**Kick-off: roulette table for the home**

Home players who host casino evenings want a proper roulette table, not a toy wheel on the dining table. We will sell a free-standing roulette game table with its own wheel, which also serves for dice. Plan on 5,000 a year.

**Play**
- A 38-pocket wheel at least 270 mm across. A 60 rpm spin should last 20 s or more.
- A clear betting field of at least 600 x 330 mm beside the wheel.
- Room for 300 standard chips, 39 mm across and 3.3 mm thick, which stay on the table when the game changes.
- The roulette game lifts out without tools and leaves a lined dice area of at least 900 x 300 mm, with sides at least 80 mm high.

**Size and delivery**
- Footprint at most 1350 x 600 mm, feet included.
- Mass at most 45 kg, for two people to carry.
- One carton, at most 1350 x 600 x 300 mm inside. The customer finishes the assembly with hand tools.

**Loads**
- 500 N down anywhere on the edge, from a player leaning, without damage or tipping.
- 1000 N on the playing surface, because somebody will sit on it.
- A 300 N shove along the table.
- 100 N down on the middle of the wheel, from a resting hand.

**Surroundings**
Heated rooms, on hard floors or carpet. The table must stand firm where the floor is out by 15 mm between feet.

**Cost**
Aim for 140 euros ex works, packed.

**Means**
We are a games-furniture maker with panel saws, CNC routers, lathes, presses, edge banding, a spray line, upholstery and an assembly hall. Our usual suppliers cover solid timber, board, glass, sheet metal, castings, plastics in most processes, machined parts, plating, textiles, printing and standard hardware.

The designer's answer:

**What the loads and the carton ask for**

Two demands pull against each other. The table must pack 300 mm high, so the legs come off, yet it must take a 300 N shove along its length. With the cabinet's underside 625 mm above the floor, and one leg taking the whole shove, its top joint sees 300 N x 0.625 m = 188 Nm. That joint decides the legs.

I set the top at 750 mm, ordinary table height, so that players can stand or draw up a chair. It also keeps that lever short.

**Where the wheel goes**

A wheel in the middle looks balanced. But even at the full 1350 mm, with 77 mm rails and the smallest allowed wheel, it leaves (1350 - 154 - 270) / 2 = 463 mm on each side, short of 600. So the wheel sits at one end. On a 1213 x 533 mm top with a 305 mm wheel, the field beside it is 695 x 377 mm.

Standing the wheel on the felt would put its rim 79 mm up, between the players and the ball. Sunk through the board, the rim stands 16 mm above the felt. The bowl then needs 63 mm below the felt, and the dice well provides it: its cloth lies 112 mm down. One deep cabinet serves both games.

**Chips that stay when the board lifts**

Three hundred chips on edge make 990 mm of row. Loose racks on the felt would have to come off before each change of game, so the trays are cut into the rail: two in each long side and one in each end. Each has 184 mm of full-depth floor, which takes 55 chips, 330 in all. A 20.5 mm radius fits the 39 mm chip, and 12 mm of depth leaves 27 mm of it to grip.

That leaves 6 mm of the 18 mm rail under the tray. The rail therefore rests on the apron outside and on the well wall inside, 51 mm apart. A palm bears on the tray's two lips, 250 N each, which puts about 1.5 Nm into the floor. Over 100 mm of length that is 2.5 MPa, against the 20 that 18 mm MDF is rated for. An elbow in an empty tray, with the full 500 N on its floor, puts in about 6.1 Nm, or 10 MPa. A tray 14 mm deep would leave only 4 mm, and the same elbow would load that to 23 MPa, above the rating.

**A board to sit on**

The board lies loose on a ledge formed by the well walls, with 1 mm of play a side. It is 15 mm MDF wrapped in 1 mm felt, and its surface is level with the rail. The wheel opening leaves only 60 mm of board on either side. With 1000 N there I estimate up to 14 MPa, still to be tested. A 9 mm board would see (15/9)² = 2.8 times as much and break.

**Two box legs on eight bolts**

Four separate posts are the obvious alternative. With a 60 mm post on one central bolt, the lever is 30 mm, and 94 Nm on each of two posts pulls 3.1 kN per bolt.

A box leg 128 mm thick across the cabinet's full width does better. Its bolts stand in two rows 60 mm apart, so the far row has a 94 mm lever: 188 Nm / 0.094 m = 2 kN, or 1 kN on each of two bolts. Under a nut's 22 mm flange that is 3.3 MPa in the plywood cleat. The bolts go up from inside the leg, through a 25 mm plywood plate and the floor. The inner panel then slides up into its grooves and hides them.

The aprons stand directly over the leg's panels, so the weight goes straight down. The boxes also pack well: laid flat end to end they are 1205 mm long, foot nuts included, and lie under the cabinet.

**Thin panels for the mass**

The cabinet floor and the four arched leg panels are 12 mm MDF. In 18 mm they would add 1.74 m² x 6 mm, about 8 kg, and the table would reach 46 kg.

**The wheel**

A bowl turned from a glued-up wooden blank needs lathe time on every piece, which the cost aim won't bear. At 5,000 a year a mould pays, so the bowl is black ABS with a 2.5 mm wall, moulded round its steel spindle. The ball track needs a lip overhanging it by 4 mm, half the ball, to turn back high throws. That lip would lock the bowl in its mould, so it belongs to a separate rim ring cemented on.

The rotor runs on two 688 ball bearings, 18 mm between centres. Only the lower one carries weight, on the spindle's shoulder; the upper one slides on the journal and stops rocking. The rotor lifts off for cleaning. I estimate its inertia at 2.5e-4 kg m² and the drag at 0.06 N mm, so 60 rpm lasts 2.5e-4 x 6.3 / 6e-5 = 26 s.

The pockets centre on a 61 mm radius, which gives a pitch of 10.1 mm. Less a 1.3 mm divider, 8.8 mm remains, so the ball is 8 mm. The turret is die-cast zinc, keyed into the rotor and brass plated like it.

**How the pieces are made**

- Rails, aprons, walls, panels and board are sawn from MDF and routed. Grooves are 6 mm deep, and the visible pieces are sprayed black.
- Cleats, leg plates and foot blocks are plywood, to hold nuts and bolts. Corner blocks and posts are plain pine.
- Trim is PVC strip, bent round the arch. Felts are die-cut.
- The moulded bowl and rotor have about 1 degree of draft and nearly even walls.
- Bought: bearings, ball, M8 bolts, washers and pronged nuts, leveller studs, screws and dowels.

**Order of assembly**

In the factory, the well walls are screwed to the floor and the cloth is glued in. The aprons go round the floor, then the cleats with their nuts, the corner blocks, the rails on dowels and the trim. The legs are glued up without their inner panels. The wheel is assembled and spun.

At home, the customer bolts on the legs, slides in and screws the inner panels, screws in the levellers, and lays in board and wheel.

**Check against the brief**

- Wheel: met, 305 mm and 38 pockets. Spin: 26 s estimated, to be tested.
- Betting field: met, 695 x 377 mm. Its printed layout and the wheel's numbers are still to be drawn.
- Chips: met, 330, and they stay in the rail.
- Lift-out without tools: met. Dice area: met, 1039 x 359 mm, with 95 mm from cloth to ledge.
- Footprint: met, 1213 x 543 mm over the feet.
- Mass: met, 38.4 kg.
- Carton: met, 1213 x 533 x 253 mm before padding. The wheel travels in the well under the board.
- Leaning, 500 N: no tipping, since 12 Nm at the long edge faces 91 Nm from the table's weight, and 34 Nm at the end faces about 200 Nm. Strength is to be tested: an elbow with the full 500 N on the floor of an empty tray comes to about 10 MPa over 100 mm, against the 20 that 18 mm MDF is rated for.
- Sitting, shove and hand on the wheel: to be tested. If the feet catch, the shove tips the table: 300 N x 0.75 m = 225 Nm, against about 200 Nm from its weight, and only 180 Nm with the board and wheel lifted out for dice. Free feet slide first: to tip the table they must grip with 0.54 / 0.75 = 0.72 of its weight, and smooth ABS pads hold roughly 0.2 to 0.5 on hard floors and carpet, still to be checked on deep pile. A sill or a rug's edge can still catch them, so the instructions tell two people to lift the table to move it, and never to push it. That won't stop a guest's shove, so tipping stays open. Wider feet alone can't cure it: set for dice, they would have to stand 225 Nm / 333 N = 0.68 m from the middle, outside the 1350 mm footprint. Before release, the feet must move outward and ballast go low in the legs, within the 45 kg, or whoever set the brief must confirm that the 300 N doesn't apply to caught feet, which is still open.
- Uneven floor: met. The feet have 30 mm of travel with the nut's thread fully engaged.
- Cost: not costed. MDF, moulded wheel parts and standard hardware serve it, but whether they keep the packed table to 140 euros must be worked out from suppliers' prices and our own labour before the moulds are ordered.

Trade-offs I accept:
- 750 mm is low for a long evening standing; about 900 would suit that better. Seated players get 625 mm under the cabinet, which is tight for long legs.
- The feet stand 5 mm outside the top on each long side, and their nuts' flanges lie 0.5 mm from the foot blocks' edges.
- The board has no finger notch; it is lifted by the wheel opening.
- At the limits of moulding scatter the turret is only a slip fit, held by its weight and driven by its keys.
- The well walls can be fitted the wrong way round, so they are screwed on in a jig that takes them only with the rebate outward.

design.py (build123d, millimetres) builds the pieces and their assembly, and ends with product, the parts list, where each made piece names the folder of its shop programs. Its other words: bodies: what moves as one, the first standing still; joins: how the copies of a body hold; joints: a tree, each at 0 in the pose drawn; lifts_off: kept on by its weight, or free to be pulled out; stops: copies that meet at the end of a range; order: each copy with the way it comes from, and how far; show: about six seconds of the product at work; comes_out: pulls right out; carries: the load of its use; yearly: how many are made in a year; spec: the ratings, loads, sizes and flows of such a product.

FILE: design.py
"""Home casino table: a cabinet on two box legs, with a lift-out roulette board and wheel."""
from math import radians, tan

from build123d import *


# Rail and chip trays
LENGTH, WIDTH, HEIGHT = 1213, 533, 750
RAIL_W, RAIL_T, OVERHANG = 77, 18, 3
NOSE_R, UNDER_R = 6, 4
PAINT_T = 0.06  # the chips stand on the paint
TRAY_L, TRAY_DEPTH, TRAY_R, TRAY_END_R, TRAY_X = 200, 12, 20.5, 8, 250
DOWEL_D, DOWEL_L, DOWEL_IN_RAIL, DOWEL_IN_APRON = 6, 30, 12, 20
LONG_DOWELS, SHORT_DOWELS = (-540, -100, 100, 540), (-190, 190)

# Cabinet
BODY_L, BODY_W = LENGTH - 2 * OVERHANG, WIDTH - 2 * OVERHANG
APRON_H, APRON_T, CORNER_R = 107, 15, 12
INNER_L, INNER_W = BODY_L - 2 * APRON_T, BODY_W - 2 * APRON_T
TRIM_H, TRIM_T = 4, 1.5
TONGUE, FIT = 6, 0.4  # tongues, grooves and their play
FLOOR_T, WELL_WALL_T, LEDGE = 12, 18, 10  # dice well
BATTEN_T, BATTEN_W = 22, 44  # planed pine for blocks and posts
CLEAT_W, CLEAT_T, BOLT_ROWS = 50, 18, (-30, 30)  # two rows of bolts, either side of the leg's middle
LONG_WALL_SCREWS, SHORT_WALL_SCREWS = (-405, -170, 170, 405), (-100, 100)

# Roulette board
BOARD_T, BOARD_EDGE_R, BOARD_PLAY, FELT_T, WRAP = 15, 1.5, 1, 1, 18  # thickness and wrapped edge
FIELD_L, FIELD_W = LENGTH - 2 * RAIL_W, WIDTH - 2 * RAIL_W
BOARD_L, BOARD_W = (size - 2 * (BOARD_PLAY + FELT_T) for size in (FIELD_L, FIELD_W))
FLAPS = [(across, along - 2 * (BOARD_EDGE_R + FELT_T)) for across, along in ((BOARD_L, BOARD_W), (BOARD_W, BOARD_L))]
WHEEL_X, BOWL_PLAY = 319, 1.4  # play a side between the bowl's skirt and its opening

# Legs
LEG_Z, LEG_T, PANEL_T = 24, 128, 12
ARCH_R, ARCH_RISE, TOE_R, BAND_T = 380, 68, 9, 3
FACE_SCREWS = (40, 300)
FOOT_Y, FOOT_BLOCK_W, FOOT_BLOCK_T = 243, 36, 18
PLATE_T, PLATE_LIP, POST_L, PANEL_PLAY = 25, 13, 340, 0.5
PAD_D, PAD_H, PAD_RIM, PAD_HUB_D = 57, 12, 4, 20
PAD_WALL, PAD_RIBS, STUD_Z = 2.5, 6, 9.5

# Fasteners: wood screws as (diameter, length, clearance hole, pilot hole)
SCREW, FACE_SCREW = (3.5, 30, 4, 2.5), (3, 25, 3.5, 2)
BOLT_D, BOLT_L, BOLT_HOLE, BOLT_PITCH, STUD_L = 8, 55, 10, 1.25, 45  # M8
LEG_WASHER = (8.4, 24, 2)  # bore, outside, thickness
NUT_D, NUT_L, NUT_FLANGE_D, NUT_FLANGE_T = 10, 11, 22, 1.5  # M8 pronged nut

# Wheel: heights count from the felt, and outlines are (radius, height)
WHEEL_D, BOWL_WALL, DRAFT, ROOT_R = 305, 2.5, 1, 0.6
FLANGE_EDGE, FLANGE_ROOT, RIM_TOP = (WHEEL_D / 2 - 0.1, 5), (137, 8), (132, 16)
LIP_R, RIM_SEAM = 120, 0.2
GATE_RELIEF = 0.5  # groove in the bowl under the rim ring's foot, for the stub of the ring's gate
TRACK_FOOT, BANK_FOOT, SLOPE_FOOT = (124, 1), (116, -7.5), (84.5, -21)
BOWL_FLOOR, SKIRT_Z, BOWL_FOOT, RIB_H, RIB_T, RIBS, BOSS_D = (84, -47), -9, -63, 12, 1.5, 8, 15
ROTOR_RIM, RING_FOOT, CONE_FOOT, CONE_TOP, POST_TOP = (83, -22.5), (68, -26), (54, -27), (14, -18), (10.5, -10)
ROTOR_WALL, POCKETS, POCKET_Z, DIVIDER_T, BALL_D = 2.2, 38, -30, 1.3, 8
BEARING_BORE, BEARING_D, BEARING_W, BEARING_ZS = 8, 16, 5, (-42, -24)  # 688 ball bearings, shielded and lightly oiled
HUB_END, ROTOR_SHOULDER_D, GRIP, LAND, LEAD_IN = -43, 14, 0.08, 3, 0.25
SOCKET_D, SOCKET_DEPTH, KEY_W, KEY_H = 17, 7, 4, 3
SHOULDER_D, JOURNAL_D, SPINDLE_TIP = 10, 7.97, 1  # the inner rings slide on the journal
ARM_Z, ARM_L, ARM_ROOT_D, ARM_TIP_D, KNOB_D, GATE_FLAT = 3, 48, 6.5, 4.5, 8, 0.35
TURRET_HUB_D, HEAD_D, TURRET_TOP, TURRET_WALL = 22, 13.5, 18, 2.2
ROTOR_POSE, BALL_POCKET, BALL_R = -3, 18, 62

# Chips
CHIP_D, CHIP_T, CHIP_EDGE_R, CHIPS_IN_ROW = 39, 3.3, 0.5, 9
GREEN_ROW, BLUE_ROWS, WHITE_ROWS, RED_ROW = -325, (176, 322), (-314, 67), 69  # along their rails

# Levels and places that follow
RAIL_Z = HEIGHT - RAIL_T
APRON_Z = RAIL_Z - APRON_H
WELL_Z = APRON_Z + FLOOR_T
BOARD_Z = HEIGHT - FELT_T - BOARD_T
LEDGE_Z = BOARD_Z - FELT_T
WELL_L, WELL_W = FIELD_L - 2 * LEDGE, FIELD_W - 2 * LEDGE
FLOOR_L, FLOOR_W = INNER_L + 2 * (TONGUE - FIT), INNER_W + 2 * (TONGUE - FIT)
GROOVE_W, TONGUED_W = TONGUE + FIT, INNER_W + 2 * (TONGUE - FIT)
DOWEL_IN = OVERHANG + APRON_T / 2
LEG_H, LEG_X, LEG_GAP = APRON_Z - LEG_Z, (BODY_L - LEG_T) / 2, LEG_T - 2 * PANEL_T
POST_Y, BOLT_Y, CLEAT_L = (INNER_W - BATTEN_T) / 2, (INNER_W - CLEAT_W) / 2, INNER_L - 2 * LEG_X
FLOOR_LIP, PLATE_GROOVE = FLOOR_T - TONGUE, (LEG_H - PLATE_T - FIT, LEG_H - PLATE_LIP)
FOOT_BLOCK_Y = INNER_W / 2 + TONGUE - FOOT_BLOCK_W / 2
SEAT_Z = BEARING_ZS[0] - BOWL_FLOOR[1]
SPINDLE_TOP = BEARING_ZS[1] + BEARING_W + SPINDLE_TIP - BOWL_FLOOR[1]
LIP_Z = RIM_TOP[1] - BOWL_WALL
OPENING_D = 2 * (TRACK_FOOT[0] + BOWL_WALL + BOWL_PLAY)
SLOPE = tan(radians(DRAFT))

ON_BASE = (Align.CENTER, Align.CENTER, Align.MIN)
FROM_TOP = (Align.CENTER, Align.CENTER, Align.MAX)
ON_EDGE = (Align.CENTER, Align.MIN, Align.MIN)
UNDER, UPRIGHT, TOP_EDGE = Rot(180, 0, 0), Rot(90, 0, 0), Rot(-90, 0, 0)


def pilot_depth(screw, through):
    return screw[1] - through + 1


def bore(places, d, depth):
    """Holes of a given depth into the part being built, from places whose z points out of it."""
    with Locations(*places):
        Cylinder(d / 2, depth, align=FROM_TOP, mode=Mode.SUBTRACT)


def cored(place, d, depth):
    """A moulded hole, d across at its mouth and narrower by the draft further in."""
    with Locations(place):
        Cone(d / 2 - depth * SLOPE, d / 2, depth, align=FROM_TOP, mode=Mode.SUBTRACT)


def press_seat(place, d, depth):
    """A moulded seat: a long lead-in, then a parallel land that grips."""
    bore([place], d, depth)
    with Locations(place):
        Cone(d / 2, d / 2 + LEAD_IN, depth - LAND, align=FROM_TOP, mode=Mode.SUBTRACT)


def countersink(places, screw, depth):
    """Clearance holes with seats for the heads of wood screws."""
    d, _, clearance, _ = screw
    bore(places, clearance, depth)
    with Locations(*places):
        Cone(clearance / 2, d, d - clearance / 2, align=FROM_TOP, mode=Mode.SUBTRACT)


def section(*corners):
    """A half section to revolve, through (radius, height) or (radius, height, fillet)."""
    with BuildSketch(mode=Mode.PRIVATE) as sketch:
        with BuildLine():
            Polyline(*[corner[:2] for corner in corners], close=True)
        make_face()
        for r, z, radius in (corner for corner in corners if len(corner) == 3):
            fillet(sketch.vertices().sort_by_distance((r, z, 0))[0], radius)
    return Plane.XZ * sketch.sketch


# ---- Cabinet. Panels lie flat, with the hidden face on z = 0.
def rail(length, trays, dowels):
    """A mitred rail, with its outer edge along the x axis."""
    with BuildPart() as trough:
        Cylinder(TRAY_R, TRAY_L, rotation=(0, 90, 0))
        fillet(trough.edges().filter_by(GeomType.CIRCLE), TRAY_END_R)
    with BuildPart() as part:
        Box(length, RAIL_W, RAIL_T, align=ON_EDGE)
        fillet(part.edges().filter_by(Axis.X).group_by(Axis.Y)[0].sort_by(Axis.Z)[-1], NOSE_R)
        fillet(part.edges().filter_by(Axis.X).group_by(Axis.Z)[0].sort_by(Axis.Y)[0], UNDER_R)
        for side in (-1, 1):
            split(bisect_by=Plane((side * length / 2, 0, 0), z_dir=(-side, -1, 0)))
        with Locations(*[(x, RAIL_W / 2, RAIL_T - TRAY_DEPTH + TRAY_R) for x in trays]):
            add(trough.part, mode=Mode.SUBTRACT)
        bore([Pos(x, DOWEL_IN) * UNDER for x in dowels], DOWEL_D, DOWEL_IN_RAIL)
    return part.part


def make_long_rail():
    return rail(LENGTH, (-TRAY_X, TRAY_X), LONG_DOWELS)


def make_short_rail():
    return rail(WIDTH, (0,), SHORT_DOWELS)


def grooved_panel(length, height, span):
    """A panel with rounded upright edges, and grooves span apart for the panels that meet it."""
    with BuildPart(mode=Mode.PRIVATE) as part:
        Box(length, height, APRON_T, align=ON_EDGE)
        fillet(part.edges().filter_by(Axis.Y).group_by(Axis.Z)[-1], CORNER_R)
        with GridLocations(span + GROOVE_W, 0, 2, 1):
            Box(GROOVE_W, height, TONGUE, align=ON_EDGE, mode=Mode.SUBTRACT)
    return part.part


def cut_tongues(height, thickness, play=0):
    with Locations((0, 0, TONGUE)), GridLocations(INNER_W - play + TONGUE, 0, 2, 1):
        Box(TONGUE, height, thickness, align=ON_EDGE, mode=Mode.SUBTRACT)


def cut_groove(length, low, high):
    with Locations((0, low)):
        Box(length, high - low, TONGUE, align=ON_EDGE, mode=Mode.SUBTRACT)


def groove_and_bore_apron(length, dowels):
    cut_groove(length, FLOOR_LIP, FLOOR_LIP + GROOVE_W)
    bore([Pos(x, APRON_H, APRON_T / 2) * TOP_EDGE for x in dowels], DOWEL_D, DOWEL_IN_APRON)


def make_long_apron():
    panel = grooved_panel(BODY_L, APRON_H, INNER_L)
    with BuildPart() as part:
        add(panel)
        groove_and_bore_apron(INNER_L, LONG_DOWELS)
    return part.part


def make_short_apron():
    with BuildPart() as part:
        Box(TONGUED_W, APRON_H, APRON_T, align=ON_EDGE)
        cut_tongues(APRON_H, APRON_T)
        groove_and_bore_apron(TONGUED_W, SHORT_DOWELS)
    return part.part


def make_long_trim():
    return Box(BODY_L - 2 * APRON_T, TRIM_H, TRIM_T, align=ON_EDGE)


def make_short_trim():
    return Box(INNER_W, TRIM_H, TRIM_T, align=ON_EDGE)


def make_corner_block():  # lies on the leg cleat and shuts its nuts in
    return Box(CLEAT_L, BATTEN_W, BATTEN_T, align=ON_BASE)


def wall_screws():
    along = [(x, side * (WELL_W + WELL_WALL_T) / 2) for side in (-1, 1) for x in LONG_WALL_SCREWS]
    return along + [(side * (WELL_L + WELL_WALL_T) / 2, y) for side in (-1, 1) for y in SHORT_WALL_SCREWS]


def leg_bolts(*middles):
    return [(middle + x, y) for middle in middles for x in BOLT_ROWS for y in (-BOLT_Y, BOLT_Y)]


def make_well_floor():  # tongued all round and flush with the aprons, so that the legs seat on one plane
    with BuildPart() as part:
        Box(INNER_L - FIT, INNER_W - FIT, FLOOR_LIP, align=ON_BASE)
        with Locations((0, 0, FLOOR_LIP)):
            Box(FLOOR_L, FLOOR_W, TONGUE, align=ON_BASE)
        countersink([Pos(x, y) * UNDER for x, y in wall_screws()], SCREW, FLOOR_T)
        bore([Pos(x, y, FLOOR_T) for x, y in leg_bolts(-LEG_X, LEG_X)], BOLT_HOLE, FLOOR_T)
    return part.part


def well_wall(length, screws):
    """The rail lies in the rebate; the rest of the top edge is the ledge for the board."""
    with BuildPart() as part:
        Box(length, LEDGE_Z - WELL_Z, WELL_WALL_T, align=ON_EDGE)
        with Locations((0, RAIL_Z - WELL_Z, LEDGE - FIT)):
            Box(length, RAIL_T, WELL_WALL_T, align=ON_EDGE, mode=Mode.SUBTRACT)
        bore([Pos(x, 0, WELL_WALL_T / 2) * UPRIGHT for x in screws], SCREW[3], pilot_depth(SCREW, FLOOR_T))
    return part.part


def make_long_well_wall():
    return well_wall(FIELD_L - 2 * FIT, LONG_WALL_SCREWS)


def make_short_well_wall():
    return well_wall(WELL_W - FIT, SHORT_WALL_SCREWS)


def make_dice_cloth():
    return Box(WELL_L, WELL_W, FELT_T, align=ON_BASE)


def make_leg_cleat():  # lies on the floor, glued to both aprons; the flanges of its nuts are sunk
    with BuildPart() as part:
        Box(CLEAT_L, CLEAT_W, CLEAT_T, align=ON_BASE)
        seats = [Pos(x, 0, CLEAT_T) for x in BOLT_ROWS]
        bore(seats, NUT_D, CLEAT_T)
        bore(seats, NUT_FLANGE_D + 1, NUT_FLANGE_T + FIT)
    return part.part


# ---- Roulette board
def make_roulette_board():
    with BuildPart() as part:
        Box(BOARD_L, BOARD_W, BOARD_T, align=ON_BASE)
        fillet(part.edges() - part.edges().filter_by(Axis.Z), BOARD_EDGE_R)
        bore([Pos(WHEEL_X, 0, BOARD_T)], OPENING_D, BOARD_T)
    return part.part


def make_board_felt():
    """Lies on the board; four mitred flaps go round its edges and are glued underneath."""
    with BuildPart() as part:
        with Locations((0, 0, BOARD_T)):
            Box(BOARD_L - 2 * BOARD_EDGE_R, BOARD_W - 2 * BOARD_EDGE_R, FELT_T, align=ON_BASE)
        for angle, (across, along) in zip((0, 90, 180, 270), FLAPS * 2):
            with BuildSketch(Plane(Rot(0, 0, angle) * UPRIGHT)):
                with Locations((0, BOARD_T / 2)):
                    RectangleRounded(across + 2 * FELT_T, BOARD_T + 2 * FELT_T, BOARD_EDGE_R + FELT_T)
                    RectangleRounded(across, BOARD_T, BOARD_EDGE_R, mode=Mode.SUBTRACT)
                with Locations((across / 2 - BOARD_EDGE_R, 0)):
                    Rectangle(across, across, align=(Align.MIN, Align.CENTER), mode=Mode.INTERSECT)
            extrude(amount=along / 2, both=True)
            with BuildSketch(Plane(Rot(0, 0, angle) * Pos(across / 2 - BOARD_EDGE_R, 0) * Rot(0, 0, 90))):
                Trapezoid(along, WRAP, 45, align=(Align.CENTER, Align.MIN))
            extrude(amount=-FELT_T)
        bore([Pos(WHEEL_X, 0, BOARD_T + FELT_T)], OPENING_D, FELT_T)
    return part.part


# ---- Legs
def make_leg_side():
    panel = grooved_panel(LEG_T, LEG_H, LEG_GAP)
    with BuildPart() as part:
        add(panel)
        cut_groove(LEG_GAP, 0, FOOT_BLOCK_T)  # for the foot block
        cut_groove(LEG_GAP, *PLATE_GROOVE)  # for the leg plate
    return part.part


def arch_outline(band):
    """An arched panel, less the thickness of the band on its lower edge."""
    with BuildSketch(mode=Mode.PRIVATE) as sketch:
        with Locations((0, band)):
            Rectangle(TONGUED_W, LEG_H - band, align=(Align.CENTER, Align.MIN))
        with Locations((0, ARCH_RISE - ARCH_R)):
            Circle(ARCH_R + band, mode=Mode.SUBTRACT)
        fillet(sketch.vertices().group_by(Axis.Y)[0].sort_by(Axis.X)[1:-1], TOE_R - band)
    return sketch.sketch


def make_outer_leg_panel():
    with BuildPart() as part:
        extrude(arch_outline(BAND_T), PANEL_T)
        cut_tongues(LEG_H, PANEL_T)
        cut_groove(TONGUED_W, *PLATE_GROOVE)  # for the leg plate
    return part.part


def make_inner_leg_panel():
    """Slides into its grooves once the leg is bolted on, and is held by four screws."""
    with BuildPart() as part:
        extrude(arch_outline(0), PANEL_T)
        cut_tongues(LEG_H, PANEL_T, PANEL_PLAY)
        countersink([Pos(x, y, PANEL_T) for x in (-POST_Y, POST_Y) for y in FACE_SCREWS], FACE_SCREW, PANEL_T)
    return part.part


def make_arch_trim():
    with BuildPart() as part:
        with BuildSketch():
            add(arch_outline(0))
            add(arch_outline(BAND_T), mode=Mode.SUBTRACT)
            Rectangle(INNER_W, LEG_H, mode=Mode.INTERSECT)
        extrude(amount=PANEL_T)
    return part.part


def make_leg_post():  # stands on the foot block, and ends short of the bolts and their key
    with BuildPart() as part:
        with Locations((0, FOOT_BLOCK_T)):
            Box(BATTEN_T, POST_L, BATTEN_T, align=ON_EDGE)
        bore([Pos(0, y, BATTEN_T) for y in FACE_SCREWS], FACE_SCREW[3], pilot_depth(FACE_SCREW, PANEL_T))
    return part.part


def make_foot_block():
    with BuildPart() as part:
        Box(LEG_GAP, FOOT_BLOCK_W, FOOT_BLOCK_T, align=ON_BASE)
        bore([Pos(0, FOOT_Y - FOOT_BLOCK_Y, FOOT_BLOCK_T)], NUT_D, FOOT_BLOCK_T)
    return part.part


def make_leg_plate():  # tongued into the sides and the outer panel, flush with their tops
    inner_edge = (Align.MIN, Align.CENTER, Align.MIN)
    with BuildPart() as part:
        with Locations((FIT - LEG_GAP / 2, 0)):
            Box(LEG_GAP - FIT, INNER_W, PLATE_T, align=inner_edge)
            Box(LEG_GAP + TONGUE - 2 * FIT, TONGUED_W, PLATE_T - PLATE_LIP, align=inner_edge)
        bore([Pos(x, y, PLATE_T) for x, y in leg_bolts(0)], BOLT_HOLE, PLATE_T)
    return part.part


def make_leveller_pad():
    """A cone, hollow and ribbed underneath, moulded over the head of its stud."""
    r, hub, base, crown = PAD_D / 2, PAD_HUB_D / 2, PAD_RIM - 2.5, PAD_H - PAD_WALL
    stud = Pos(0, 0, STUD_Z) * UNDER * make_leveller_stud()
    with BuildPart() as part:
        with BuildSketch(Plane.XY.offset(base)):  # ribs
            with PolarLocations((hub + r - 3) / 2, PAD_RIBS):
                Rectangle(r - hub - 1, RIB_T)
        extrude(amount=crown, taper=-DRAFT)
        revolve(section((0, 0), (r - 1, 0), (r - 1, base + 0.5), (hub, crown + 1), (0, crown + 1)), mode=Mode.INTERSECT)
        revolve(section((0, base), (hub - 0.2, base), (hub, crown - 0.2), (r - PAD_WALL - 0.1, base + 0.5, ROOT_R), (r - PAD_WALL, 0), (r, 0),
                        (r - 0.1, PAD_RIM, 2), (hub, PAD_H, 3), (0, PAD_H)))
        add(stud, mode=Mode.SUBTRACT)
    return part.part


# ---- Wheel
def make_bowl():
    """Flange, rim, banked ball track, lower slope and floor in one even wall, moulded round the spindle."""
    (r0, z0), (r1, z1), (r2, _) = FLANGE_EDGE, FLANGE_ROOT, RIM_TOP
    (r3, z3), (r4, z4), (r5, z5), (r6, z6) = TRACK_FOOT, BANK_FOOT, SLOPE_FOOT, BOWL_FLOOR
    w, bevel, root, crest = BOWL_WALL, 0.7 * BOWL_WALL, r1 - BOWL_WALL - 0.2, r2 - 0.65 * BOWL_WALL
    sunk = z1 - GATE_RELIEF
    relief = [(root, sunk, ROOT_R), (r1, sunk, ROOT_R), (r1 + GATE_RELIEF, z1 - 0.1, ROOT_R)]
    skirt = [(r3 + w, z3), (r3 + w - 0.2, SKIRT_Z), (r3 + w - RIB_T, SKIRT_Z), (r3 + w - RIB_T - 0.1, z3 - 4), (r3 - 0.7, z3 - 4)]  # centres it in the board
    foot = [(r6 + w - 0.2, BOWL_FOOT), (r6 + 0.5, BOWL_FOOT), (r6 + 0.3, z6 - w)]  # the ring it stands on when lifted out
    with BuildPart() as part:
        revolve(section((0, z6), (r6, z6, 1.5), (r5, z5, 1), (r4, z4, 6), (r3, z3, 5), (r3 + 0.2, LIP_Z, 0.5), (crest, LIP_Z, 4.5), *relief,
                        (r0, z0, 3.5), (WHEEL_D / 2, 0), (WHEEL_D / 2 - w, 0), (r0 - w, z0 - w + 0.4, 1), (r1, sunk - w), (root - 0.55 * w, sunk - w, 3),
                        (crest - 0.55 * w, LIP_Z - w), (r3 + w + 0.8, LIP_Z - w), (r3 + w + 0.2, LIP_Z - w - 0.6), *skirt,
                        (r4 + 0.55 * w, z4 - 0.85 * w, 8), (r5 + w, z5 - bevel, 1), *foot, (0, z6 - w)))
        with BuildSketch(Plane.XY.offset(z6 - w)):
            Circle(BOSS_D / 2)
            with PolarLocations(0, RIBS):
                Rectangle(r6 + 1.5, RIB_T, align=(Align.MIN, Align.CENTER))
        extrude(amount=-RIB_H, taper=DRAFT)
        fillet(part.faces().filter_by(Plane.XY).filter_by_position(Axis.Z, z6 - w - 0.1, z6 - w + 0.1).edges(), ROOT_R)
        bore([Pos(0, 0, z6)], SHOULDER_D, RIB_H)
    return part.part


def make_rim_ring():
    """Caps the bowl's rim; its lip overhangs the track by half a ball."""
    (r1, z1), (r2, z2), w = FLANGE_ROOT, RIM_TOP, BOWL_WALL
    low = z1 + RIM_SEAM
    with BuildPart() as part:
        revolve(section((LIP_R, LIP_Z), (LIP_R + 0.1, z2, 2), (r2, z2, 7), (r1, low), (r1 - w - 0.4, low), (r2 - 0.55 * w, LIP_Z, 4.5)))
    return part.part

def make_rotor():
    """Number ring, pockets and cone round a hub; a bearing is pressed in from each end, against a shoulder of its own."""
    (r0, z0), (r1, z1), (r2, z2), (r3, z3), (r4, z4) = ROTOR_RIM, RING_FOOT, CONE_FOOT, CONE_TOP, POST_TOP
    w, low, seat, (lower, upper) = ROTOR_WALL, HUB_END, BEARING_D - GRIP, BEARING_ZS
    with BuildPart() as divider:  # its crest is rounded, so that the ball rolls off it
        with BuildSketch(Plane.XY.offset(POCKET_Z)):
            Rectangle(r1 - r2 + 0.6, DIVIDER_T)
        extrude(amount=z1 - POCKET_Z - 0.5, taper=DRAFT)
        fillet(divider.edges().filter_by(Axis.X).group_by(Axis.Z)[-1], 0.55)
    with BuildPart() as part:  # the number ring falls from its very edge, so that the ball can't perch there
        revolve(section((0, z4), (r4, z4), (r4 + 0.2, z3 + 1, 2), (r3, z3), (r2, z2, 1), (r2 + 1, POCKET_Z), (r1 - 1, POCKET_Z), (r1, z1, 1),
                        (r0 - 0.1, z0, 0.5), (r0, z1), (r0 - w, z1), (r0 - w - 0.1, z0 - w - 0.5, ROOT_R),
                        (r1 + w, z1 - 0.8 * w, 1), (r1 - 1 + w - 0.3, POCKET_Z - w, 2), (r2 + 1 - w + 0.3, POCKET_Z - w, 2), (r2 - w + 0.3, z2 - 0.8 * w, 1),
                        (r4, z3 - 0.7 * w, 1), (r4 - 0.3, low), (0, low)))
        with PolarLocations((r1 + r2) / 2, POCKETS):
            add(divider.part)
        fillet(part.faces().filter_by(Plane.XY).filter_by_position(Axis.Z, POCKET_Z - 0.1, POCKET_Z + 0.1).edges(), ROOT_R)
        cored(Pos(0, 0, z4), SOCKET_D - GRIP, SOCKET_DEPTH)
        press_seat(Pos(0, 0, z4 - SOCKET_DEPTH), seat, z4 - SOCKET_DEPTH - upper)
        press_seat(Pos(0, 0, low) * UNDER, seat, lower + BEARING_W - low)
        cored(Pos(0, 0, lower + BEARING_W) * UNDER, ROTOR_SHOULDER_D, upper - lower - BEARING_W)
        with Locations((0, 0, z4)):
            Box(2 * r3, KEY_W + FIT, KEY_H, align=FROM_TOP, mode=Mode.SUBTRACT)  # notches for the turret's keys
    return part.part


def make_turret():
    """A hollow stem with four tapered, knobbed arms; its keyed, tapered spigot pushes into the rotor."""
    (post, foot), hub, head, spigot = POST_TOP, TURRET_HUB_D / 2, HEAD_D / 2, SOCKET_D / 2
    w, tip, deck = TURRET_WALL, foot - SOCKET_DEPTH + 0.5, ARM_Z + ARM_ROOT_D / 2 + 1
    with BuildPart() as part:
        with PolarLocations(0, 4):
            with Locations((ARM_L, 0, ARM_Z)):
                Sphere(KNOB_D / 2)
                Cone(ARM_ROOT_D / 2, ARM_TIP_D / 2, ARM_L - hub + 1, rotation=(0, 90, 0), align=FROM_TOP)
        span = 2 * (ARM_L - GATE_FLAT) + KNOB_D
        Box(span, span, span, mode=Mode.INTERSECT)  # a small flat on each knob, where the gate is trimmed
        revolve(section((0, TURRET_TOP), (head - 0.3, TURRET_TOP, 4), (head, deck + 1, 1), (hub - 0.2, deck, 1), (hub, ARM_Z), (post - 0.3, foot), (spigot, foot),
                        (spigot - (foot - tip) * SLOPE, tip, 0.5), (spigot - w + 0.4, tip), (spigot - w - 0.2, deck - w, 1), (head - w, deck - w + 1, 1),
                        (head - w - 0.4, TURRET_TOP - w, 2), (0, TURRET_TOP - w)))
        with Locations((0, 0, foot)), GridLocations(2 * spigot, 0, 2, 1):
            Box(w, KEY_W, KEY_H - FIT, align=FROM_TOP)
    return part.part


def make_spindle():  # its root is knurled; the lower bearing rests on the shoulder, and the upper one floats
    journal, root, edge = JOURNAL_D / 2, SHOULDER_D / 2, SPINDLE_TIP
    with BuildPart() as part:
        revolve(section((0, -RIB_H), (root, -RIB_H), (root, SEAT_Z), (journal, SEAT_Z), (journal, SPINDLE_TOP - edge), (journal - edge, SPINDLE_TOP), (0, SPINDLE_TOP)))
    return part.part


def make_chip():
    with BuildPart() as part:
        Cylinder(CHIP_D / 2, CHIP_T)
        fillet(part.edges().filter_by(GeomType.CIRCLE), CHIP_EDGE_R)
    return part.part


# ---- Bought parts
def ring(bore_d, d, height):
    with BuildPart() as part:
        Cylinder(d / 2, height, align=ON_BASE)
        bore([Pos(0, 0, height)], bore_d, height)
    return part.part


def wood_screw(screw):
    d, length = screw[:2]
    return revolve(section((0, 0), (d, 0), (d / 2, -d / 2), (d / 2, 1.2 * d - length), (0.1, -length), (0, -length)))


def button_screw(d, length, head_d, head_h, key):
    with BuildPart() as part:
        revolve(section((0, head_h), (0.4 * head_d, head_h, 0.8 * head_h), (head_d / 2, 0), (d / 2, 0), (d / 2, -length), (0, -length)))
        with BuildSketch(Plane.XY.offset(head_h)):
            RegularPolygon(key / 2, 6, major_radius=False)
        extrude(amount=-0.6 * head_h, mode=Mode.SUBTRACT)
    return part.part


def make_leveller_stud():
    with BuildPart() as part:
        with BuildSketch():
            RegularPolygon(13 / 2, 6, major_radius=False)
        extrude(amount=5.3)
        Cylinder(BOLT_D / 2, STUD_L, align=FROM_TOP)
    return part.part


def make_pronged_nut():  # its four prongs are left out
    return revolve(section((BOLT_D / 2, NUT_FLANGE_T), (NUT_FLANGE_D / 2, NUT_FLANGE_T), (NUT_FLANGE_D / 2, 0), (NUT_D / 2, 0), (NUT_D / 2, -NUT_L), (BOLT_D / 2, -NUT_L)))


def make_bearing_outer():
    r, race, shield = BEARING_D / 2, 6.6, 5.35
    return revolve(section((r, 0), (r, BEARING_W), (race, BEARING_W), (race, BEARING_W - 0.3), (shield, BEARING_W - 0.3), (shield, 0.3), (race, 0.3), (race, 0)))


def both(*places):
    """The places, and their twins half a turn round the table."""
    return [Rot(0, 0, angle) * place for angle in (0, 180) for place in places]


def chip_row(rail_at, middle):
    """Chips on edge in a tray, side by side about a place along the rail."""
    row = GridLocations(CHIP_T, 0, CHIPS_IN_ROW, 1)
    return [rail_at * Pos(middle, RAIL_W / 2, RAIL_T - TRAY_DEPTH + PAINT_T + CHIP_D / 2) * place * Rot(0, -90, 0) for place in row]


if __name__ == "__main__":
    FRONT, END = UPRIGHT, Rot(0, 0, 90) * UPRIGHT  # a flat panel stood up, facing -y or +x
    long_rails = both(Pos(0, -WIDTH / 2, RAIL_Z))
    short_rails = both(Pos(LENGTH / 2, 0, RAIL_Z) * Rot(0, 0, 90))
    long_aprons = both(Pos(0, -INNER_W / 2, APRON_Z) * FRONT)
    short_aprons = both(Pos(INNER_L / 2, 0, APRON_Z) * END)
    dowels = [rail_at * Pos(x, DOWEL_IN, DOWEL_IN_RAIL - 1) for rails, xs in ((long_rails, LONG_DOWELS), (short_rails, SHORT_DOWELS)) for rail_at in rails for x in xs]
    cleats = both(*[Pos(LEG_X, y, WELL_Z) for y in (-BOLT_Y, BOLT_Y)])
    leg = Pos(LEG_X, 0, LEG_Z)
    outer, inner = (leg * place for place in both(Pos(LEG_GAP / 2, 0, 0) * END))
    plate = Pos(LEG_X, 0, APRON_Z - PLATE_T)
    bolts = both(*[plate * Pos(x, y) * UNDER for x, y in leg_bolts(0)])
    feet = both(*[Pos(LEG_X, y) for y in (-FOOT_Y, FOOT_Y)])
    wheel = Pos(WHEEL_X, 0, HEIGHT)
    spun = wheel * Rot(0, 0, ROTOR_POSE)
    chip, pronged_nut = make_chip(), make_pronged_nut()

    def copies(piece, places):
        return [place * piece for place in places]

    assembly = Compound(children=[
        *copies(make_long_rail(), long_rails),  # Long rail
        *copies(make_short_rail(), short_rails),  # Short rail
        *copies(make_long_apron(), long_aprons),  # Long apron
        *copies(make_short_apron(), short_aprons),  # Short apron
        *copies(make_long_trim(), [apron * Pos(0, 0, APRON_T) for apron in long_aprons]),  # Long trim
        *copies(make_short_trim(), [apron * Pos(0, 0, APRON_T) for apron in short_aprons]),  # Short trim
        *copies(Cylinder(DOWEL_D / 2 - 0.025, DOWEL_L, align=FROM_TOP), dowels),  # Dowel
        *copies(make_corner_block(), both(*[Pos(LEG_X, side * (INNER_W - BATTEN_W) / 2, WELL_Z + CLEAT_T) for side in (-1, 1)])),  # Corner block
        Pos(0, 0, APRON_Z) * make_well_floor(),  # Well floor-1
        Pos(0, 0, WELL_Z) * make_dice_cloth(),  # Dice cloth-1
        *copies(make_long_well_wall(), both(Pos(0, -WELL_W / 2, WELL_Z) * FRONT)),  # Long well wall
        *copies(make_short_well_wall(), both(Pos(WELL_L / 2, 0, WELL_Z) * END)),  # Short well wall
        *copies(wood_screw(SCREW), [Pos(x, y, APRON_Z) * UNDER for x, y in wall_screws()]),  # Wall screw
        *copies(make_leg_cleat(), cleats),  # Leg cleat
        *copies(pronged_nut, [cleat * Pos(x, 0, CLEAT_T - NUT_FLANGE_T - FIT) for cleat in cleats for x in BOLT_ROWS]),  # Cleat nut
        *copies(make_leg_side(), both(*[leg * side for side in both(Pos(0, -INNER_W / 2, 0) * FRONT)])),  # Leg side
        *copies(make_outer_leg_panel(), both(outer)),  # Outer leg panel
        *copies(make_inner_leg_panel(), both(inner)),  # Inner leg panel
        *copies(make_arch_trim(), both(outer)),  # Arch trim
        *copies(make_leg_post(), both(*[inner * Pos(x, 0, -BATTEN_T) for x in (POST_Y, -POST_Y)])),  # Leg post
        *copies(wood_screw(FACE_SCREW), both(*[inner * Pos(x, y, PANEL_T) for x in (POST_Y, -POST_Y) for y in FACE_SCREWS])),  # Face screw
        *copies(make_foot_block(), both(*[leg * side for side in both(Pos(0, FOOT_BLOCK_Y))[::-1]])),  # Foot block
        *copies(pronged_nut, [foot * Pos(0, 0, LEG_Z) * UNDER for foot in feet]),  # Foot nut
        *copies(make_leg_plate(), both(plate)),  # Leg plate
        *copies(ring(*LEG_WASHER), bolts),  # Leg washer
        *copies(button_screw(BOLT_D, BOLT_L, 14, 4.4, 5), [bolt * Pos(0, 0, LEG_WASHER[2]) for bolt in bolts]),  # Leg bolt
        *copies(make_leveller_pad(), feet),  # Leveller pad
        *copies(make_leveller_stud(), [foot * Pos(0, 0, STUD_Z) * UNDER for foot in feet]),  # Leveller stud
        Pos(0, 0, BOARD_Z) * make_roulette_board(),  # Roulette board-1
        Pos(0, 0, BOARD_Z) * make_board_felt(),  # Board felt-1
        wheel * make_bowl(),  # Bowl-1
        wheel * make_rim_ring(),  # Rim ring-1
        wheel * Pos(0, 0, BOWL_FLOOR[1]) * make_spindle(),  # Spindle-1
        *copies(ring(BEARING_BORE, 10.6, BEARING_W), [wheel * Pos(0, 0, z) for z in BEARING_ZS]),  # Bearing inner ring
        *copies(make_bearing_outer(), [wheel * Pos(0, 0, z) for z in BEARING_ZS]),  # Bearing outer ring
        spun * make_rotor(),  # Rotor-1
        spun * make_turret(),  # Turret-1
        spun * Rot(0, 0, (BALL_POCKET - 0.5) * 360 / POCKETS) * Pos(BALL_R, 0, POCKET_Z + BALL_D / 2) * Sphere(BALL_D / 2),  # Ball-1
        *copies(chip, chip_row(long_rails[0], GREEN_ROW)),  # Green chip
        *copies(chip, chip_row(long_rails[0], BLUE_ROWS[0]) + chip_row(long_rails[1], BLUE_ROWS[1])),  # Blue chip
        *copies(chip, chip_row(long_rails[1], WHITE_ROWS[0]) + chip_row(short_rails[0], WHITE_ROWS[1])),  # White chip
        *copies(chip, chip_row(short_rails[1], RED_ROW)),  # Red chip
    ])


def named(piece, *numbers):
    return [f"{piece}-{n}" for n in numbers]


def every(piece, count, group=1):
    """Copies 1 to count, or the same number of copies from a later group."""
    return named(piece, *range((group - 1) * count + 1, group * count + 1))


def made(material, finish, *names):
    return {name: {"folder": name.lower().replace(" ", "_"), "material": material, "finish": finish} for name in names}


def put(names, way, travel):
    return {"put": names if isinstance(names, list) else [names], "from": list(way), "travel": travel}


UP, DOWN = (0, 0, 1), (0, 0, -1)
BLACK, GREEN, SILVER = "#26262b paint", "#33d6a4 felt", "#c4c6c8 plastic"
CHIPS = {"Green chip": ("#2fa84f", ["Long rail-1"]), "Blue chip": ("#1560b8", ["Long rail-1", "Long rail-2"]),
         "White chip": ("#e8e8ee", ["Long rail-2", "Short rail-1"]), "Red chip": ("#c8401e", ["Short rail-2"])}
CHIP_SEATS = [(chip, seat) for colour, (_, seats) in CHIPS.items() for k, seat in enumerate(seats, 1) for chip in every(colour, CHIPS_IN_ROW, k)]
T_NUT = {"bought": "pronged T-nut M8 x 11", "material": "steel DC01", "finish": "zinc steel", "grams": 7,
         "threads": [{"male": False, "d": BOLT_D, "pitch": BOLT_PITCH, "from": [0, 0, NUT_FLANGE_T], "to": [0, 0, -NUT_L]}]}
FEET = [(s * LEG_X, s * y) for s in (1, -1) for y in (-FOOT_Y, FOOT_Y)]
LEVEL_IN = (LEG_Z - NUT_FLANGE_T - PAD_H) / BOLT_PITCH * 360
LEVEL_OUT = (LEG_Z - NUT_FLANGE_T - STUD_Z - STUD_L - 1) / BOLT_PITCH * 360
WHEEL_AT = [WHEEL_X, 0, HEIGHT]


def leg_joins(n):
    outer, plate, sides, blocks = f"Outer leg panel-{n}", f"Leg plate-{n}", every("Leg side", 2, n), every("Foot block", 2, n)
    glued = [(outer, piece) for piece in (*sides, *blocks, plate, f"Arch trim-{n}")]
    glued += [*zip(sides, blocks), *zip(sides, every("Leg post", 2, n)), *[(side, plate) for side in sides]]
    return [[a, b, "glue"] for a, b in glued] + [[nut, block, "press"] for nut, block in zip(every("Foot nut", 2, n), blocks)]


def cabinet_joins():
    glued = [(a, b) for a in every("Long apron", 2) for b in every("Short apron", 2)] + [(a, b) for a in every("Long rail", 2) for b in every("Short rail", 2)]
    for side, count, first in (("Long", 4, 1), ("Short", 2, 5)):
        for n in (1, 2):
            rail, apron, wall = (f"{side} {piece}-{n}" for piece in ("rail", "apron", "well wall"))
            glued += [(apron, "Well floor-1"), (wall, "Well floor-1"), (rail, apron), (rail, wall), (f"{side} trim-{n}", apron)]
            glued += [(dowel, piece) for dowel in every("Dowel", count, first + n - 1) for piece in (rail, apron)]
    for n, long, short in zip((1, 2, 3, 4), named("Long apron", 1, 2, 2, 1), named("Short apron", 1, 1, 2, 2)):
        cleat, block = f"Leg cleat-{n}", f"Corner block-{n}"
        glued += [(cleat, "Well floor-1"), (cleat, long), (cleat, short), (block, cleat), (block, long), (block, short)]
    glued += [("Dice cloth-1", "Well floor-1")]
    return [[a, b, "glue"] for a, b in glued] + [[nut, f"Leg cleat-{n}", "press"] for n in (1, 2, 3, 4) for nut in every("Cleat nut", 2, n)]


def leg_steps(n, s):
    """Leg n, at the end of the table that lies toward s along x."""
    inward = (-s, 0, 0)
    return [
        {"group": f"leg {n}", "steps": [
            {"put": [f"Outer leg panel-{n}"]}, put(f"Arch trim-{n}", DOWN, 80), put(f"Leg plate-{n}", inward, 20),
            put(f"Leg side-{2 * n - 1}", (0, -s, 0), 20), put(f"Leg side-{2 * n}", (0, s, 0), 20),
            put(every("Foot block", 2, n), DOWN, 30), put(every("Leg post", 2, n), inward, 30), put(every("Foot nut", 2, n), DOWN, 20)]},
        put(f"@leg {n}", DOWN, 40), *[{"put": every(piece, 4, n), "path": [[0, 0, -BOLT_L - 10], [-s * LEG_T, 0, 0], [0, 0, -LEG_H]]} for piece in ("Leg washer", "Leg bolt")],
        put(f"Inner leg panel-{n}", DOWN, LEG_H + 10), put(every("Face screw", 4, n), inward, 30)]


product = {
    "name": "Roulette table",
    "yearly": 5000,
    "pieces": {
        **made("MDF", BLACK, "Long rail", "Short rail", "Long apron", "Short apron", "Long well wall", "Short well wall", "Leg side", "Outer leg panel", "Inner leg panel"),
        **made("MDF", "MDF", "Well floor", "Roulette board"),
        **made("plywood", "plywood", "Leg plate", "Leg cleat", "Foot block"),
        **made("pine", "pine", "Corner block", "Leg post"),
        **made("PVC", SILVER, "Long trim", "Short trim", "Arch trim"),
        **made("felt", GREEN, "Dice cloth", "Board felt"),
        **made("ABS", "#1c1c20 plastic", "Leveller pad", "Bowl", "Rim ring"),
        **made("ABS", "brass", "Rotor"),
        **made("zinc", "brass", "Turret"),
        **made("free-cutting steel 11SMnPb30", "blackened steel", "Spindle"),
        **{name: {"folder": "chip", "material": "ABS", "finish": f"{colour} plastic"} for name, (colour, _) in CHIPS.items()},
        "Dowel": {"bought": "fluted beech dowel 6 x 30", "material": "beech", "finish": "beech", "grams": 0.5},
        "Wall screw": {"bought": "WOOD 3.5x30"}, "Face screw": {"bought": "WOOD 3x25"},
        "Cleat nut": T_NUT, "Foot nut": T_NUT,
        "Leg bolt": {"bought": "ISO7380 M8x55"}, "Leveller stud": {"bought": "ISO4017 M8x45"},
        "Leg washer": {"bought": "wide washer ISO 7093, 8.4 x 24 x 2", "material": "steel DC01", "finish": "zinc steel", "grams": 6},
        "Bearing inner ring": {"bought": "BEARING 688"}, "Bearing outer ring": {"bought": "BEARING 688"}, "Ball": {"bought": "BALL 8"},
    },
    "bodies": {
        "table": ["Well floor-1"],
        "board": ["Roulette board-1", "Board felt-1"],
        "bowl": ["Bowl-1", "Rim ring-1", "Spindle-1", *every("Bearing inner ring", 2)],
        "rotor": ["Rotor-1", "Turret-1", "Ball-1", *every("Bearing outer ring", 2)],
        **{f"leveller {n}": [f"Leveller pad-{n}", f"Leveller stud-{n}"] for n in (1, 2, 3, 4)},
    },
    "joins": [
        *cabinet_joins(), *leg_joins(1), *leg_joins(2),
        *[[f"Leveller pad-{n}", f"Leveller stud-{n}", "overmould"] for n in (1, 2, 3, 4)],
        ["Board felt-1", "Roulette board-1", "glue"], ["Bowl-1", "Spindle-1", "overmould"], ["Rim ring-1", "Bowl-1", "glue"],
        *[[piece, "Rotor-1", "press"] for piece in ("Turret-1", *every("Bearing outer ring", 2))], ["Ball-1", "Rotor-1", "rests"],
        *[[chip, seat, "rests"] for chip, seat in CHIP_SEATS],
    ],
    "joints": [
        {"name": "lift board", "type": "slide", "on": "table", "moves": "board", "at": [0, 0, HEIGHT], "axis": UP, "range": [0, 80], "comes_out": True},
        # the round bowl drops in at any angle, and the felt keeps it from turning
        {"name": "lift wheel", "type": "slide", "on": "board", "moves": "bowl", "at": WHEEL_AT, "axis": UP, "range": [0, 80], "comes_out": True},
        # its weight keeps the rotor on the spindle, and it lifts off with its bearings for cleaning and oiling
        {"name": "spin", "type": "hinge", "on": "bowl", "moves": "rotor", "at": WHEEL_AT, "axis": UP, "lifts_off": True},
        *[{"name": f"level {n}", "type": "screw", "on": "table", "moves": f"leveller {n}", "at": [x, y, LEG_Z], "axis": UP, "pitch": BOLT_PITCH,
           "range": [LEVEL_OUT, LEVEL_IN], "comes_out": True} for n, (x, y) in enumerate(FEET, 1)],
    ],
    "stops": [{"joint": f"level {n}", "at": LEVEL_IN, "between": [f"Leveller pad-{n}", f"Foot nut-{n}"]} for n in (1, 2, 3, 4)],
    "order": [
        {"put": ["Well floor-1"]}, put(every("Long well wall", 2), UP, 20), put(every("Short well wall", 2), UP, 110), put(every("Wall screw", 12), DOWN, 40), put("Dice cloth-1", UP, 110),
        put("Short apron-1", (1, 0, 0), 20), put("Short apron-2", (-1, 0, 0), 20), put("Long apron-1", (0, -1, 0), 20), put("Long apron-2", (0, 1, 0), 20),
        *[step for n in (1, 2, 3, 4) for step in ({"group": f"cleat {n}", "steps": [{"put": [f"Leg cleat-{n}"]}, put(every("Cleat nut", 2, n), UP, 20)]}, put(f"@cleat {n}", UP, 110))],
        put(every("Corner block", 4), UP, 110), put(every("Dowel", 12), UP, 30), put(every("Long rail", 2), UP, 30), put(every("Short rail", 2), UP, 30),
        put("Short trim-1", (1, 0, 0), 20), put("Short trim-2", (-1, 0, 0), 20), put("Long trim-1", (0, -1, 0), 20), put("Long trim-2", (0, 1, 0), 20),
        *leg_steps(1, 1), *leg_steps(2, -1),
        # each pad is moulded round its stud, not pushed on
        *[step for n in (1, 2, 3, 4) for step in ({"group": f"foot {n}", "steps": [{"put": [f"Leveller stud-{n}"]}, put(f"Leveller pad-{n}", DOWN, 20)]}, put(f"@foot {n}", DOWN, 40))],
        # the felt is laid on flat, and its flaps are then folded under
        {"group": "board", "steps": [{"put": ["Roulette board-1"]}, put("Board felt-1", UP, 30)]}, put("@board", UP, 30),
        {"group": "rotor", "steps": [{"put": ["Rotor-1"]}, put(["Bearing inner ring-1", "Bearing outer ring-1"], DOWN, 15),
                                     put(["Bearing inner ring-2", "Bearing outer ring-2"], UP, 20), put("Turret-1", UP, 20)]},
        # the bowl is moulded round the spindle, not pushed on
        {"group": "wheel", "steps": [{"put": ["Spindle-1"]}, put("Bowl-1", DOWN, 100), put("Rim ring-1", UP, 20), put("@rotor", UP, 70)]},
        put("@wheel", UP, 80), put("Ball-1", UP, 60),
        *[put([chip for chip, _ in CHIP_SEATS[k::CHIPS_IN_ROW]], UP, 50) for k in range(CHIPS_IN_ROW)],
    ],
    "show": [{"move": {"spin": 900}, "seconds": 3.5, "steady": True}, {"move": {"spin": 1080}, "seconds": 2.5}],
    "carries": [{"on": ["Long rail-1"], "newtons": 500}, {"on": ["Roulette board-1"], "newtons": 1000}],  # a player leaning on the rail, or sitting on the board
    "spec": {"size": [LENGTH, None, None], "grams": 38400, "loads": [
        {"on": "Turret-1", "newtons": 100, "way": DOWN, "at": [WHEEL_X, 0, HEIGHT + TURRET_TOP]},  # a hand on the turret
        {"on": "Short rail-1", "newtons": 300, "way": (-1, 0, 0), "at": [LENGTH / 2, 0, HEIGHT - RAIL_T / 2]}]},  # a shove along the table
}
